We equip gyms and school sports halls, and customers want one rig where a whole class can train at once. We need a six-sided, free-access training rig for pull-ups, hanging exercises and barbell accessories.

1. Six people train at once, one on each side. Each side is at least 0.9 m clear between uprights. Nothing crosses the floor, inside or at the sides.
2. It fits a floor area of 2.4 x 2.4 m and is no taller than 2.75 m.
3. Each side has a pull-up bar 1.9 to 2.4 m above the floor, with a round grip of 25 to 40 mm.
4. Rings, ropes and bags (1,500 N) hang above each bar, movable in steps of 100 mm or less.
5. Our existing accessories fit 75 mm square uprights with 22 mm through holes, 75 mm apart, centred on all four faces. Holes are needed from 0.2 to 1.8 m above the floor.
6. Every bar carries a 150 kg user at the same time, and any one user may swing with 500 N sideways. A bar sags no more than 6 mm under a user.
7. Service life is ten years, with each bar loaded about 100 times a day.
8. It stands on level concrete. The installer's template places four M12 anchors on a 150 mm square at each upright; he supplies the anchors.
9. Two opposite sides show the gym's name, on an area of at least 350 x 120 mm.
10. Total weight is under 250 kg, and no delivered piece is over 25 kg. Two people put it up with hand tools and no hoist.
11. Use is indoors, with sweat, chalk and mopped floors.
12. We expect 300 rigs a year at a middle price. The maker is a steel welding shop. It cannot laser-cut tube, and the volume will not pay for dedicated forming dies.

The designer's answer:

## What the loads ask for

A 150 kg user is 1,500 N. With a 500 N swing the pull on a bar is √(1,500² + 500²) = 1,581 N. Ten years at 100 loadings a day is 365,000 cycles, so the welds at the bar ends matter more than static strength.

The accessories fix the upright: 75 mm square, with 22 mm holes every 75 mm. The weight limits bear on its wall and decide how the rig divides.

## Making six sides from square posts

| Plan | Result |
|---|---|
| Regular hexagon, 120° corners | A square post can face only one of its two frames squarely, so six of the twelve frame ends need an angled joint |
| Two 90° corners and four of 135° | Eight frame ends meet a post face squarely; the other four leave a post's corner at 45° |

I take the second. All posts stand parallel. Four end frames bolt flat to post faces, at 1,125 mm post centres. Two middle frames, at 1,110 mm, join the two L-shaped halves through brackets that wrap a post corner. The price is that accessories in the two middle bays point 45° away from the bay, so barbell hooks belong in the end bays.

The frames sit only at the post heads, so the floor stays open.

## Pieces one person can carry

Two posts welded to a frame would weigh 52 kg. I therefore weld six uprights (18 kg each), four end frames (13 kg) and two middle frames (16.5 kg), and bolt them on site.

The tube wall is 3 mm. With 5 mm, the 21 m of square tube would add about 77 kg to a 204 kg rig and pass the 250 kg limit. 4 mm would keep within it, but adds about 40 kg that the posts do not need in bending.

## Bolts that cross inside a post

Each end plate and each bracket leg has two M20 bolts, 350 mm apart, which keep the corner square. Every post takes bolts in two directions. At one height they would collide, so one direction sits 25 mm lower, leaving 25 − 20 = 5 mm between shanks.

Successive posts are turned a quarter turn. Each end frame then meets high holes at one end and low holes at the other, and one end plate serves both, upside down at one end. The brackets have one high and one low leg and need two hands. A slot in each plate and bracket leg keeps the post's middle head hole open for accessories.

Sleeves inside the post would let the bolts be pulled tight, but 5 mm between shanks leaves them at most a 2.5 mm wall, and the fitter would have to hold each one in place inside the tube. Instead the nuts are tightened only 25 N·m beyond their nylon drag: 25 / (0.2 × 0.020) ≈ 6 kN. Where a bolt head would lie on bare post wall, an 8 mm thick, 44 mm washer spreads the force towards the tube's corners.

The thickest stack is 94 mm. With a 20 mm nut, a 120 mm bolt projects 6 mm, of which the powder coats take up 0.5 mm; a 115 mm bolt would project 1 mm, less than a thread.

## The grip bar and its ends

The bar is 32 x 4 mm tube, 1,034 mm long in the end frames. Treated as freely supported, the worst case:

- sag: 1,500 × 1,034³ / (48 × 210,000 × 35,186) = 4.7 mm; a 28 mm bar of the same wall would sag 7.4 mm
- stress: 1,581 × 1,034 / 4 / 2,199 = 186 MPa, against 355 MPa yield

The welded ends are partly fixed, so they bend the end plates across their thickness. That stress falls with thickness squared: 8 mm plate has (6/8)² = 56% of the stress in 6 mm.

The beam above is the same tube as the posts, with 17 holes at 60 mm pitch. A 1,500 N load at midspan gives 1,500 × 1,034 / 4 / 19,000 = 20 MPa.

In the middle frames, a 400 x 150 mm name plate stands on top of the beam, where it reaches 2,559 mm above the floor. Between beam and bar it would tie the bar's midspan to the much stiffer beam, but leave about 300 mm of free grip on each side, which suits a wide grip only. The bar's ends therefore carry the user unaided.

## Why the ring is closed

If one post took a whole 500 N swing at bar height (2,166 mm), its weakest section, at the lowest hole, would see 500 × 2,007 / 14,400 = 70 MPa for a swing square to a face, and about 94 MPa towards a corner. A 6 mm foot would do worse: about 300 MPa, above yield. Every post is tied to two neighbours, so I count on half the swing at one foot: 250 × 2,166 = 0.54 kN·m, or about 84 MPa in the 8 mm feet. The rig must not be used with a frame left out. In case it is, the feet are 8 mm thick: 300 × (6/8)² = 169 MPa, below yield.

## Materials and processes

| Piece | Per rig | Material | Process | What it asks of the shape |
|---|---|---|---|---|
| Post | 6 | S355 | Saw, drill in a jig | One hole size, through both walls |
| End beam | 4 | S355 | Saw, drill | Square ends |
| Middle beam | 2 | S355 | Saw, drill, notch on a press | Drilled 20 mm notch root |
| End bar | 4 | S355 | Saw, drill vent | Plain ends |
| Middle bar | 2 | S355 | Saw, cope with a 28 mm hole saw, drill vent | Both copes in one plane |
| End plate | 8 | S355 | Laser | One pattern for both ends |
| Foot | 6 | S235 | Laser, tumble | Flat plate |
| Left, right bracket | 2 + 2 | S235 | Laser, one bend | Inside radius 5 mm, under the post's 6 mm corner |
| Name plate | 2 | S235 | Laser | Rounded corners, as they stand free |

The twelve units are MIG welded, then powder coated 80 microns thick. A 40 mm hole in each foot lets blasting grit and wash water out of the post before it is set on the floor, and a 3 mm vent lets air out of each bar during welding.

Bought: 24 bolts M20 x 120 class 8.8, 24 nylon-insert lock nuts, 32 thin and 16 thick washers, all zinc plated.

## Putting it up without a hoist

1. On the floor, lay two uprights into a middle frame, bolt them through one leg of each bracket and stand the bay up. The other legs share their bolts with the end frames.
2. Stand a corner upright beside it. Slide an end frame in level from outside and bolt both ends. Repeat on the other side.
3. Stand the second middle bay and close the ring with the last two end frames.
4. Set the posts plumb and tighten the nuts, those of the anchors last.

Loose on its foot, a corner upright tips at 18 × 9.81 × 100 / 2,000 = 9 N, pushed 2 m up. Each foot must therefore be anchored, lightly tightened, as it is stood up, so all six places have to be set out first. Studs go in through the feet once these stand, as a bay cannot be tilted up over them.

## Check against the brief

| Need | Verdict |
|---|---|
| 1. Six sides, 0.9 m clear | Met above the feet: 976 mm at the narrowest, between bolt ends; at floor level the corners of the 8 mm feet leave about 830 mm in the middle bays, under 0.9 m. The buyer has yet to say whether feet count; if so, these bays must grow by about 70 mm |
| 2. Space | Met: 2,110 x 2,110 mm over the feet, 2,559 mm high at the name plates |
| 3. Bars | Met: 2,166 mm above the floor, with a 32 mm grip on all six |
| 4. Hanging points | Steps met, 60 mm; 20 MPa in the beam, its end joints to be tested with need 6 |
| 5. Accessories | Met: 26 holes a face, 158 to 2,033 mm above the floor |
| 6. Load | Sag met, 4.7 mm at most; strength of the whole ring, with brackets and feet, to be tested |
| 7. Ten years | To be tested: the bar-end welds may not last 365,000 loadings |
| 8. Anchors | Met: 14 mm holes on a 150 mm square |
| 9. Name | Met: 400 x 150 mm on two opposite sides |
| 10. Weight, fitting | Met: 204 kg in all, 18 kg for the heaviest piece; the bay, 54 kg with its bolts, is tilted up by two people |
| 11. Environment | Powder coat and zinc; wear of the coat on the grips to be tested |
| 12. Price, volume | Not costed; no tube laser or forming dies needed |

Weak spots, both still open:

- **Bar-end welds** have a finite life and belong in the regular inspection. A break drops the user, so the end plates are 8 mm thick, and before release the test must show 365,000 loadings with a margin, also for the middle bars, which have only 5 mm brackets. Before that, the stress at the weld, up to 1,581 × 1,034 / 8 / 2,199 = 93 MPa if the ends are fully fixed, must be checked against the weld's fatigue class; if it is too high, the bars need a larger diameter, up to the 40 mm allowed, as a thicker wall gains little.
- **Post walls** can be dented by overtightening. Only the fitter's torque wrench prevents it, and a very slippery thread could nearly double the preload. Whether the 3 mm wall bears 12 kN has to be worked out and tried on a piece of post; if it dents, the posts must go to 4 mm.

design.py (build123d, millimetres) builds the pieces and their assembly, and ends with product, the parts list, where each made piece names the folder of its shop programs. Its other words: bodies: what moves as one, the first standing still; joins: how the copies of a body hold; order: each copy with the way it comes from, and how far; carries: the load of its use; yearly: how many are made in a year; spec: the ratings, loads, sizes and flows of such a product.

FILE: design.py
"""Six-post hexagonal training rig: welded uprights and cross frames, bolted into a ring."""

from math import hypot, sqrt

from build123d import *


# Square tube of posts and beams (EN 10219, 75 x 75 x 3)
TUBE = 75
WALL = 3
TUBE_R = 6  # two walls, as the standard has it; clears the inside of a bracket's bend
HOLE = 22  # ISO 273 clearance for M20 bolts and accessory pegs

# Plan, between post centres
END_BAY = 1125
MIDDLE_BAY = 1110

# Foot
FOOT = 200
FOOT_T = 8  # holds even under a post that takes a whole swing alone
ANCHOR_HOLE = 14  # for M12 floor anchors
ANCHOR_PITCH = 150
DRAIN = 40  # lets grit and wash water out of the post

# Post
POST_L = 2488
HEAD_PITCH = 175  # three head holes a face; the outer two take the bolts
STAGGER = 25  # between the high and the low head holes, so that crossing bolts pass
ROW_COUNT = 26
ROW_PITCH = 75

# End plates and brackets, flush with the top of the post
END_T = 8  # end plates, which take the grip bar's end moment across their thickness
PLATE_T = 5  # brackets and name plates; a thicker bracket's bend would ride on the post's corner
PLATE_H = 425
CORNER_R = 5
BEND_R = 5  # inside; one thickness

# Beams, grip bars and name plate
BEAM_DROP = 125  # axis below the top of the post
BEAM_COUNT = 17
BEAM_PITCH = 60
BAR_DROP = 330
BAR_D = 32
BAR_WALL = 4
VENT = 3  # lets the air out of a bar while it is welded shut
VENT_X = 450  # from midspan, underneath
TIP_LAND = 3  # blunts the tips of the notches, where the weld fills the groove
COPE = 28  # a hole saw's cut fits the middle bar to the bracket's bend within 1.2
NAME_L = 400
NAME_H = 150  # it stands on the beam and leaves the whole bar free to grip

# Fasteners: bolt M20 x 120 with head and thread length to ISO 4014, nut DIN 985, thin washer ISO 7089, thick washer DIN 7349.
# The posts have no sleeves: the nuts are tightened 25 N m beyond the drag of their nylon rings (6 kN), and no more.
# A frame hangs on its bolts while they are tightened, so that they carry it and it has no play to drop through.
THREAD = 20
PITCH = 2.5
FLATS = 30
BOLT_L = 120
BOLT_HEAD = 12.5
THREAD_L = 46
NUT_H = 20
NUT_HEX = 16.5
COLLAR_D = 29  # rolled over the nylon ring
WASHER_BORE = 21
THIN_D = 37
THIN_T = 3
THICK_D = 44  # the stock size; it lies on the bare wall of the post and bears near the corners
THICK_T = 8

# Rating, in newtons: a user's weight, and the side load of a swing
USER = 1500
SWING = 500

# Sizes that follow from these
HEIGHT = FOOT_T + POST_L
PLATE_Z = HEIGHT - PLATE_H / 2
END_L = END_BAY - TUBE - 2 * END_T
NOTCH_R = BEND_R + PLATE_T
NOTCH_X = MIDDLE_BAY / 2 - (TUBE / 2 + PLATE_T) * sqrt(2)  # where a notch's flanks would meet
ROOT_X = NOTCH_X + NOTCH_R * sqrt(2)  # the centre of a notch's round root
COPE_X = ROOT_X - NOTCH_R + COPE / 2
MIDDLE_BEAM_L = int(2 * (NOTCH_X + TUBE / 2 - TIP_LAND))
MIDDLE_BAR_L = int(2 * (NOTCH_X + BAR_D / 2 - TIP_LAND))
HIGH, LOW = STAGGER / 2, -STAGGER / 2  # head holes against the middle of a plate
HEAD_Z = POST_L - PLATE_H / 2  # the middle of the plates above the post's lower end
ROW_Z = [HEAD_Z - HEAD_PITCH - (i + 1) * ROW_PITCH for i in range(ROW_COUNT)]
BEAM_X = [(i - (BEAM_COUNT - 1) / 2) * BEAM_PITCH for i in range(BEAM_COUNT)]


def post_holes(level):
    """Heights of the holes in one pair of post faces."""
    return [HEAD_Z + level + i * HEAD_PITCH for i in (1, 0, -1)] + ROW_Z


def square_tube():
    with BuildSketch() as section:
        RectangleRounded(TUBE, TUBE, TUBE_R)
        RectangleRounded(TUBE - 2 * WALL, TUBE - 2 * WALL, TUBE_R - WALL, mode=Mode.SUBTRACT)
    return section.sketch


def plate_holes(level):
    """Two bolt holes, and a slot that leaves the post's middle head hole open at either level."""
    with BuildSketch() as holes:
        with Locations((0, level + HEAD_PITCH), (0, level - HEAD_PITCH)):
            Circle(HOLE / 2)
        SlotCenterToCenter(STAGGER, HOLE, rotation=90)
    return holes.sketch


def notches():
    """The outsides of the two brackets of a middle frame, in plan."""
    with BuildSketch() as corners:
        with GridLocations(MIDDLE_BAY, 0, 2, 1):
            RectangleRounded(TUBE + 2 * PLATE_T, TUBE + 2 * PLATE_T, NOTCH_R, rotation=45)
    return corners.sketch


def make_post():
    with BuildPart() as post:
        extrude(square_tube(), POST_L)
        for plane, level in ((Plane.XZ, HIGH), (Plane.YZ, LOW)):
            with BuildSketch(plane):
                with Locations([(0, z) for z in post_holes(level)]):
                    Circle(HOLE / 2)
            extrude(amount=TUBE, both=True, mode=Mode.SUBTRACT)
    return post.part


def make_foot():
    with BuildPart() as foot:
        with BuildSketch():
            RectangleRounded(FOOT, FOOT, CORNER_R)
            with GridLocations(ANCHOR_PITCH, ANCHOR_PITCH, 2, 2):
                Circle(ANCHOR_HOLE / 2, mode=Mode.SUBTRACT)
            Circle(DRAIN / 2, mode=Mode.SUBTRACT)
        extrude(amount=FOOT_T)
    return foot.part


def make_end_beam(length=END_L):
    with BuildPart() as beam:
        extrude(Plane.YZ * square_tube(), length / 2, both=True)
        with BuildSketch(Plane.XZ):
            with Locations([(x, 0) for x in BEAM_X]):
                Circle(HOLE / 2)
        extrude(amount=TUBE, both=True, mode=Mode.SUBTRACT)
    return beam.part


def make_middle_beam():
    with BuildPart() as beam:
        add(make_end_beam(MIDDLE_BEAM_L))
        extrude(notches(), TUBE, both=True, mode=Mode.SUBTRACT)
    return beam.part


def make_end_bar(length=END_L):
    with BuildPart() as bar:
        with BuildSketch(Plane.YZ):
            Circle(BAR_D / 2)
            Circle(BAR_D / 2 - BAR_WALL, mode=Mode.SUBTRACT)
        extrude(amount=length / 2, both=True)
        with BuildSketch(Plane((VENT_X, 0, 0))):
            Circle(VENT / 2)
        extrude(amount=-BAR_D, mode=Mode.SUBTRACT)
    return bar.part


def make_middle_bar():
    with BuildPart() as bar:
        add(make_end_bar(MIDDLE_BAR_L))
        with GridLocations(2 * COPE_X, 0, 2, 1):
            Hole(COPE / 2)
    return bar.part


def make_end_plate():
    """Upright it meets high holes, upside down low ones."""
    with BuildPart() as plate:
        with BuildSketch(Plane.YZ):
            RectangleRounded(TUBE, PLATE_H, CORNER_R)
            add(plate_holes(HIGH), mode=Mode.SUBTRACT)
        extrude(amount=END_T / 2, both=True)
    return plate.part


def make_left_bracket(level=HIGH):
    """Wraps the -x and -y faces of a post that stands on the z axis; level: the holes of the -x leg."""
    diagonal = Axis((0, 0, 0), (1, 1, 0))
    with BuildPart() as bracket:
        with BuildSketch() as angle:
            with Locations((-PLATE_T / 2, -PLATE_T / 2)):
                Rectangle(TUBE + PLATE_T, TUBE + PLATE_T)
            Rectangle(TUBE, TUBE, mode=Mode.SUBTRACT)
            fillet(angle.vertices().sort_by(diagonal)[1], BEND_R)
            fillet(angle.vertices().sort_by(diagonal)[0], NOTCH_R)
        extrude(amount=PLATE_H / 2, both=True)
        tips = bracket.edges().filter_by(Axis.X).group_by(Axis.Y)[-1] + bracket.edges().filter_by(Axis.Y).group_by(Axis.X)[-1]
        fillet(tips, CORNER_R)
        extrude(Plane.YZ * plate_holes(level), TUBE, both=True, mode=Mode.SUBTRACT)
        extrude(Plane.XZ * plate_holes(-level), TUBE, both=True, mode=Mode.SUBTRACT)
    return bracket.part


def make_right_bracket():
    return make_left_bracket(LOW)


def make_name_plate():
    with BuildPart() as plate:
        with BuildSketch(Plane.XZ):
            RectangleRounded(NAME_L, NAME_H, CORNER_R)
        extrude(amount=PLATE_T / 2, both=True)
    return plate.part


def make_thin_washer(diameter=THIN_D, thickness=THIN_T):
    with BuildPart() as washer:
        with BuildSketch():
            Circle(diameter / 2)
            Circle(WASHER_BORE / 2, mode=Mode.SUBTRACT)
        extrude(amount=thickness)
    return washer.part


def make_thick_washer():
    return make_thin_washer(THICK_D, THICK_T)


def hexagon(height):
    """A bolt head or nut, its corners chamfered."""
    with BuildPart() as blank:
        Cylinder(FLATS / sqrt(3), height, align=(Align.CENTER, Align.CENTER, Align.MIN))
        chamfer(blank.edges().filter_by(GeomType.CIRCLE), FLATS / 12)
        with BuildSketch():
            RegularPolygon(FLATS / 2, 6, major_radius=False)
        extrude(amount=height, mode=Mode.INTERSECT)
    return blank.part


def make_bolt():
    with BuildPart() as bolt:
        add(hexagon(BOLT_HEAD))
        Cylinder(THREAD / 2, BOLT_L, align=(Align.CENTER, Align.CENTER, Align.MAX))
        chamfer(bolt.edges().sort_by(Axis.Z)[0], PITCH / 4)
    return bolt.part


def make_lock_nut():
    with BuildPart() as nut:
        add(hexagon(NUT_HEX))
        with BuildSketch(Plane.XY.offset(NUT_HEX)):
            Circle(COLLAR_D / 2)
        extrude(amount=NUT_H - NUT_HEX)
        fillet(nut.edges().sort_by(Axis.Z)[-1], PITCH)
        Hole(THREAD / 2)
    return nut.part


# The posts, clockwise from the far square corner; each is turned a quarter turn from the last
SKEW = MIDDLE_BAY / sqrt(2)
FAR, NEAR = (END_BAY + SKEW) / 2, (END_BAY - SKEW) / 2
POSTS = {1: Pos(-FAR, FAR), 2: Pos(NEAR, FAR), 3: Pos(FAR, NEAR), 4: Pos(FAR, -FAR), 5: Pos(-NEAR, -FAR), 6: Pos(-FAR, -NEAR)}


def midspan(a, b):
    """Between two posts, level with their tops, with x from a to b."""
    start, end = POSTS[a].position, POSTS[b].position
    return Plane((start + end) / 2, x_dir=end - start).offset(HEIGHT).location


END_FRAMES = [midspan(1, 2), midspan(4, 3), midspan(5, 4), midspan(6, 1)]  # each from low holes to high ones
MIDDLE_FRAMES = [midspan(2, 3), midspan(6, 5)]

# Pairs of bolts, as the post and the way that the heads face, with the plates under head and nut: one plate, and two
SINGLE = {(1, 180): (0, END_T), (1, 90): (0, END_T), (2, 90): (0, PLATE_T), (3, 0): (0, PLATE_T),
          (4, 0): (0, END_T), (4, 270): (0, END_T), (5, 270): (0, PLATE_T), (6, 180): (0, PLATE_T)}
DOUBLE = {(2, 0): (PLATE_T, END_T), (3, 270): (END_T, PLATE_T), (5, 0): (END_T, PLATE_T), (6, 270): (PLATE_T, END_T)}
HEAD, NUT = 0, 1


def seats(pairs, side):
    """Where the washers lie under the heads or the nuts; z points away from the post."""
    return [POSTS[post] * Pos(Z=PLATE_Z + (LOW if (way + 90 * post) % 180 else HIGH) + dz)
            * Rot(Z=way + 180 * side) * Pos(X=TUBE / 2 + plates[side]) * Rot(Y=90)
            for (post, way), plates in pairs.items() for dz in (HEAD_PITCH, -HEAD_PITCH)]


# Steps of assembly: uprights and frames are welded aside, then bolted into the ring
def put(copies, way=(0, 0, 1), travel=50):
    return {"put": copies, "from": list(way), "travel": travel}


def upright(n):
    return {"group": f"upright {n}", "steps": [{"put": [f"Foot-{n}"]}, put([f"Post-{n}"])]}


def end_frame(n):
    along = END_FRAMES[n - 1].x_axis.direction
    steps = [{"put": [f"End plate-{n + 4}"]}, put([f"End beam-{n}", f"End bar-{n}"], along), put([f"End plate-{n}"], along)]
    return {"group": f"end frame {n}", "steps": steps}


def middle_frame(n):
    along = MIDDLE_FRAMES[n - 1].x_axis.direction
    steps = [{"put": [f"Right bracket-{n}"]}, put([f"Middle beam-{n}", f"Middle bar-{n}"], along),
             put([f"Name plate-{n}"]), put([f"Left bracket-{n}"], along)]
    return {"group": f"middle frame {n}", "steps": steps}


def bolting(*pairs):
    """Pairs of bolts with their washers and nuts."""
    steps = []
    for post, way in pairs:
        i = [*SINGLE, *DOUBLE].index((post, way))
        out, numbers = Rot(Z=way).x_axis.direction, (2 * i + 1, 2 * i + 2)
        washers = [f"Thick washer-{k}" if i < len(SINGLE) else f"Thin washer-{k + 2 * len(DOUBLE)}" for k in numbers]
        steps += [put(washers, out), put([f"Bolt-{k}" for k in numbers], out, BOLT_L + 10),
                  put([f"Thin washer-{k}" for k in numbers], -out), put([f"Lock nut-{k}" for k in numbers], -out)]
    return steps


def middle_bay(n, first, second):
    """Two uprights are laid into a middle frame's brackets on the floor and get their single pairs; then the bay is stood up."""
    along = MIDDLE_FRAMES[n - 1].x_axis.direction
    steps = [{"put": [f"@middle frame {n}"]}, put([f"@upright {first[0]}"], -along, TUBE), *bolting(first),
             put([f"@upright {second[0]}"], along, TUBE), *bolting(second)]
    return [{"group": f"middle bay {n}", "steps": steps}, put([f"@middle bay {n}"])]


def end_bay(n, outside, *pairs):
    """An end frame slides in level between two standing posts, and is bolted at both ends before it is let go."""
    return [put([f"@end frame {n}"], outside, 2 * TUBE), *bolting(*pairs)]


def made(material, *names):
    return {name: {"folder": name.lower().replace(" ", "_"), "material": material, "finish": "light grey paint"} for name in names}


if __name__ == "__main__":
    post, foot, name_plate = make_post(), make_foot(), make_name_plate()
    end_beam, end_bar, end_plate = make_end_beam(), make_end_bar(), make_end_plate()
    middle_beam, middle_bar = make_middle_beam(), make_middle_bar()
    left_bracket, right_bracket = make_left_bracket(), make_right_bracket()
    bolt, nut, thin, thick = make_bolt(), make_lock_nut(), make_thin_washer(), make_thick_washer()
    plate_seat = Pos((END_L + END_T) / 2, 0, -PLATE_H / 2)
    bracket_seat = Pos(MIDDLE_BAY / 2, 0, -PLATE_H / 2) * Rot(Z=-45)
    on_posts, on_plates, nut_seats = seats(SINGLE, HEAD), seats(DOUBLE, HEAD), seats(SINGLE | DOUBLE, NUT)
    assembly = Compound(children=[
        *[at * foot for at in POSTS.values()],  # Foot
        *[at * Pos(Z=FOOT_T) * Rot(Z=90 * (n - 1)) * post for n, at in POSTS.items()],  # Post
        *[at * Pos(Z=-BEAM_DROP) * end_beam for at in END_FRAMES],  # End beam
        *[at * Pos(Z=-BAR_DROP) * end_bar for at in END_FRAMES],  # End bar
        *[at * plate_seat * end_plate for at in END_FRAMES],  # End plate
        *[at * Rot(Z=180) * plate_seat * Rot(X=180) * end_plate for at in END_FRAMES],  # End plate
        *[at * Pos(Z=-BEAM_DROP) * middle_beam for at in MIDDLE_FRAMES],  # Middle beam
        *[at * Pos(Z=-BAR_DROP) * middle_bar for at in MIDDLE_FRAMES],  # Middle bar
        *[at * Pos(Z=-BEAM_DROP + (TUBE + NAME_H) / 2) * name_plate for at in MIDDLE_FRAMES],  # Name plate
        *[at * bracket_seat * left_bracket for at in MIDDLE_FRAMES],  # Left bracket
        *[at * Rot(Z=180) * bracket_seat * right_bracket for at in MIDDLE_FRAMES],  # Right bracket
        *[at * Pos(Z=THICK_T) * bolt for at in on_posts],  # Bolt
        *[at * Pos(Z=THIN_T) * bolt for at in on_plates],  # Bolt
        *[at * thin for at in nut_seats + on_plates],  # Thin washer
        *[at * thick for at in on_posts],  # Thick washer
        *[at * Pos(Z=THIN_T) * nut for at in nut_seats],  # Lock nut
    ])

product = {
    "name": "Hexagonal training rig",
    "yearly": 300,
    "pieces": {
        **made("structural steel S355", "Post", "End beam", "Middle beam", "End bar", "Middle bar", "End plate"),
        **made("mild steel S235", "Foot", "Left bracket", "Right bracket", "Name plate"),
        "Bolt": {"bought": f"hexagon bolt M{THREAD}x{BOLT_L}, class 8.8, part-threaded", "finish": "zinc steel", "material": "steel", "grams": 367,
                 "threads": [{"male": True, "d": THREAD, "pitch": PITCH, "from": [0, 0, THREAD_L - BOLT_L], "to": [0, 0, -BOLT_L]}]},
        "Thin washer": {"bought": f"ISO7089 M{THREAD}", "finish": "zinc steel"},
        "Thick washer": {"bought": f"DIN 7349 M{THREAD} heavy washer, {WASHER_BORE} x {THICK_D} x {THICK_T}", "finish": "zinc steel",
                         "material": "steel", "grams": 74},
        "Lock nut": {"bought": f"DIN 985 M{THREAD} lock nut with nylon insert", "finish": "zinc steel", "material": "steel", "grams": 65,
                     "threads": [{"male": False, "d": THREAD, "pitch": PITCH, "from": [0, 0, 0], "to": [0, 0, NUT_H]}]},
    },
    # It stands by itself, but for use each foot is bolted down with four M12 anchors, which are not supplied
    "bodies": {"frame": []},
    # MIG welds all round the tubes, flush at the sides of the end beams, stitched along the name plates; no beads drawn
    "joins": [[f"Post-{n}", f"Foot-{n}", "weld"] for n in POSTS]
    + [[f"End {tube}-{n}", f"End plate-{k}", "weld"] for n in (1, 2, 3, 4) for k in (n, n + 4) for tube in ("beam", "bar")]
    + [[f"Middle {tube}-{n}", f"{side} bracket-{n}", "weld"] for n in (1, 2) for tube in ("beam", "bar") for side in ("Left", "Right")]
    + [[f"Middle beam-{n}", f"Name plate-{n}", "weld"] for n in (1, 2)],
    # The middle bays stand on their own feet, and end frames close the ring; every bolt goes in once and stays.
    # The nuts are left finger tight until the ring is closed and plumb.
    "order": [*map(upright, POSTS), *map(end_frame, (1, 2, 3, 4)), *map(middle_frame, (1, 2)),
              *middle_bay(1, (2, 90), (3, 0)),
              put(["@upright 1"]), *end_bay(1, (0, 1, 0), (2, 0), (1, 180)),
              put(["@upright 4"]), *end_bay(2, (1, 0, 0), (3, 270), (4, 270)),
              *middle_bay(2, (6, 180), (5, 270)),
              *end_bay(3, (0, -1, 0), (5, 0), (4, 0)), *end_bay(4, (-1, 0, 0), (6, 270), (1, 90))],
    # A user of 150 kg on every bar
    "carries": [{"on": [bar], "newtons": USER} for bar in ("End bar-1", "End bar-2", "End bar-3", "End bar-4", "Middle bar-1", "Middle bar-2")],
    "spec": {"size": [2 * FAR + FOOT, 2 * FAR + FOOT, HEIGHT - BEAM_DROP + TUBE / 2 + NAME_H], "grams": 207000, "mates": [["Foot-1", f"holes {ANCHOR_PITCH}"]],
             # A user who swings outward on a bar, or hangs on rings from a beam
             "loads": [{"on": "End bar-3", "newtons": round(hypot(USER, SWING)), "way": [0, -SWING / USER, -1]},
                       {"on": "Middle bar-1", "newtons": round(hypot(USER, SWING)), "way": [SWING / USER / sqrt(2), SWING / USER / sqrt(2), -1]},
                       {"on": "End beam-1", "newtons": USER, "way": [0, 0, -1]},
                       {"on": "Middle beam-2", "newtons": USER, "way": [0, 0, -1]}]},
}
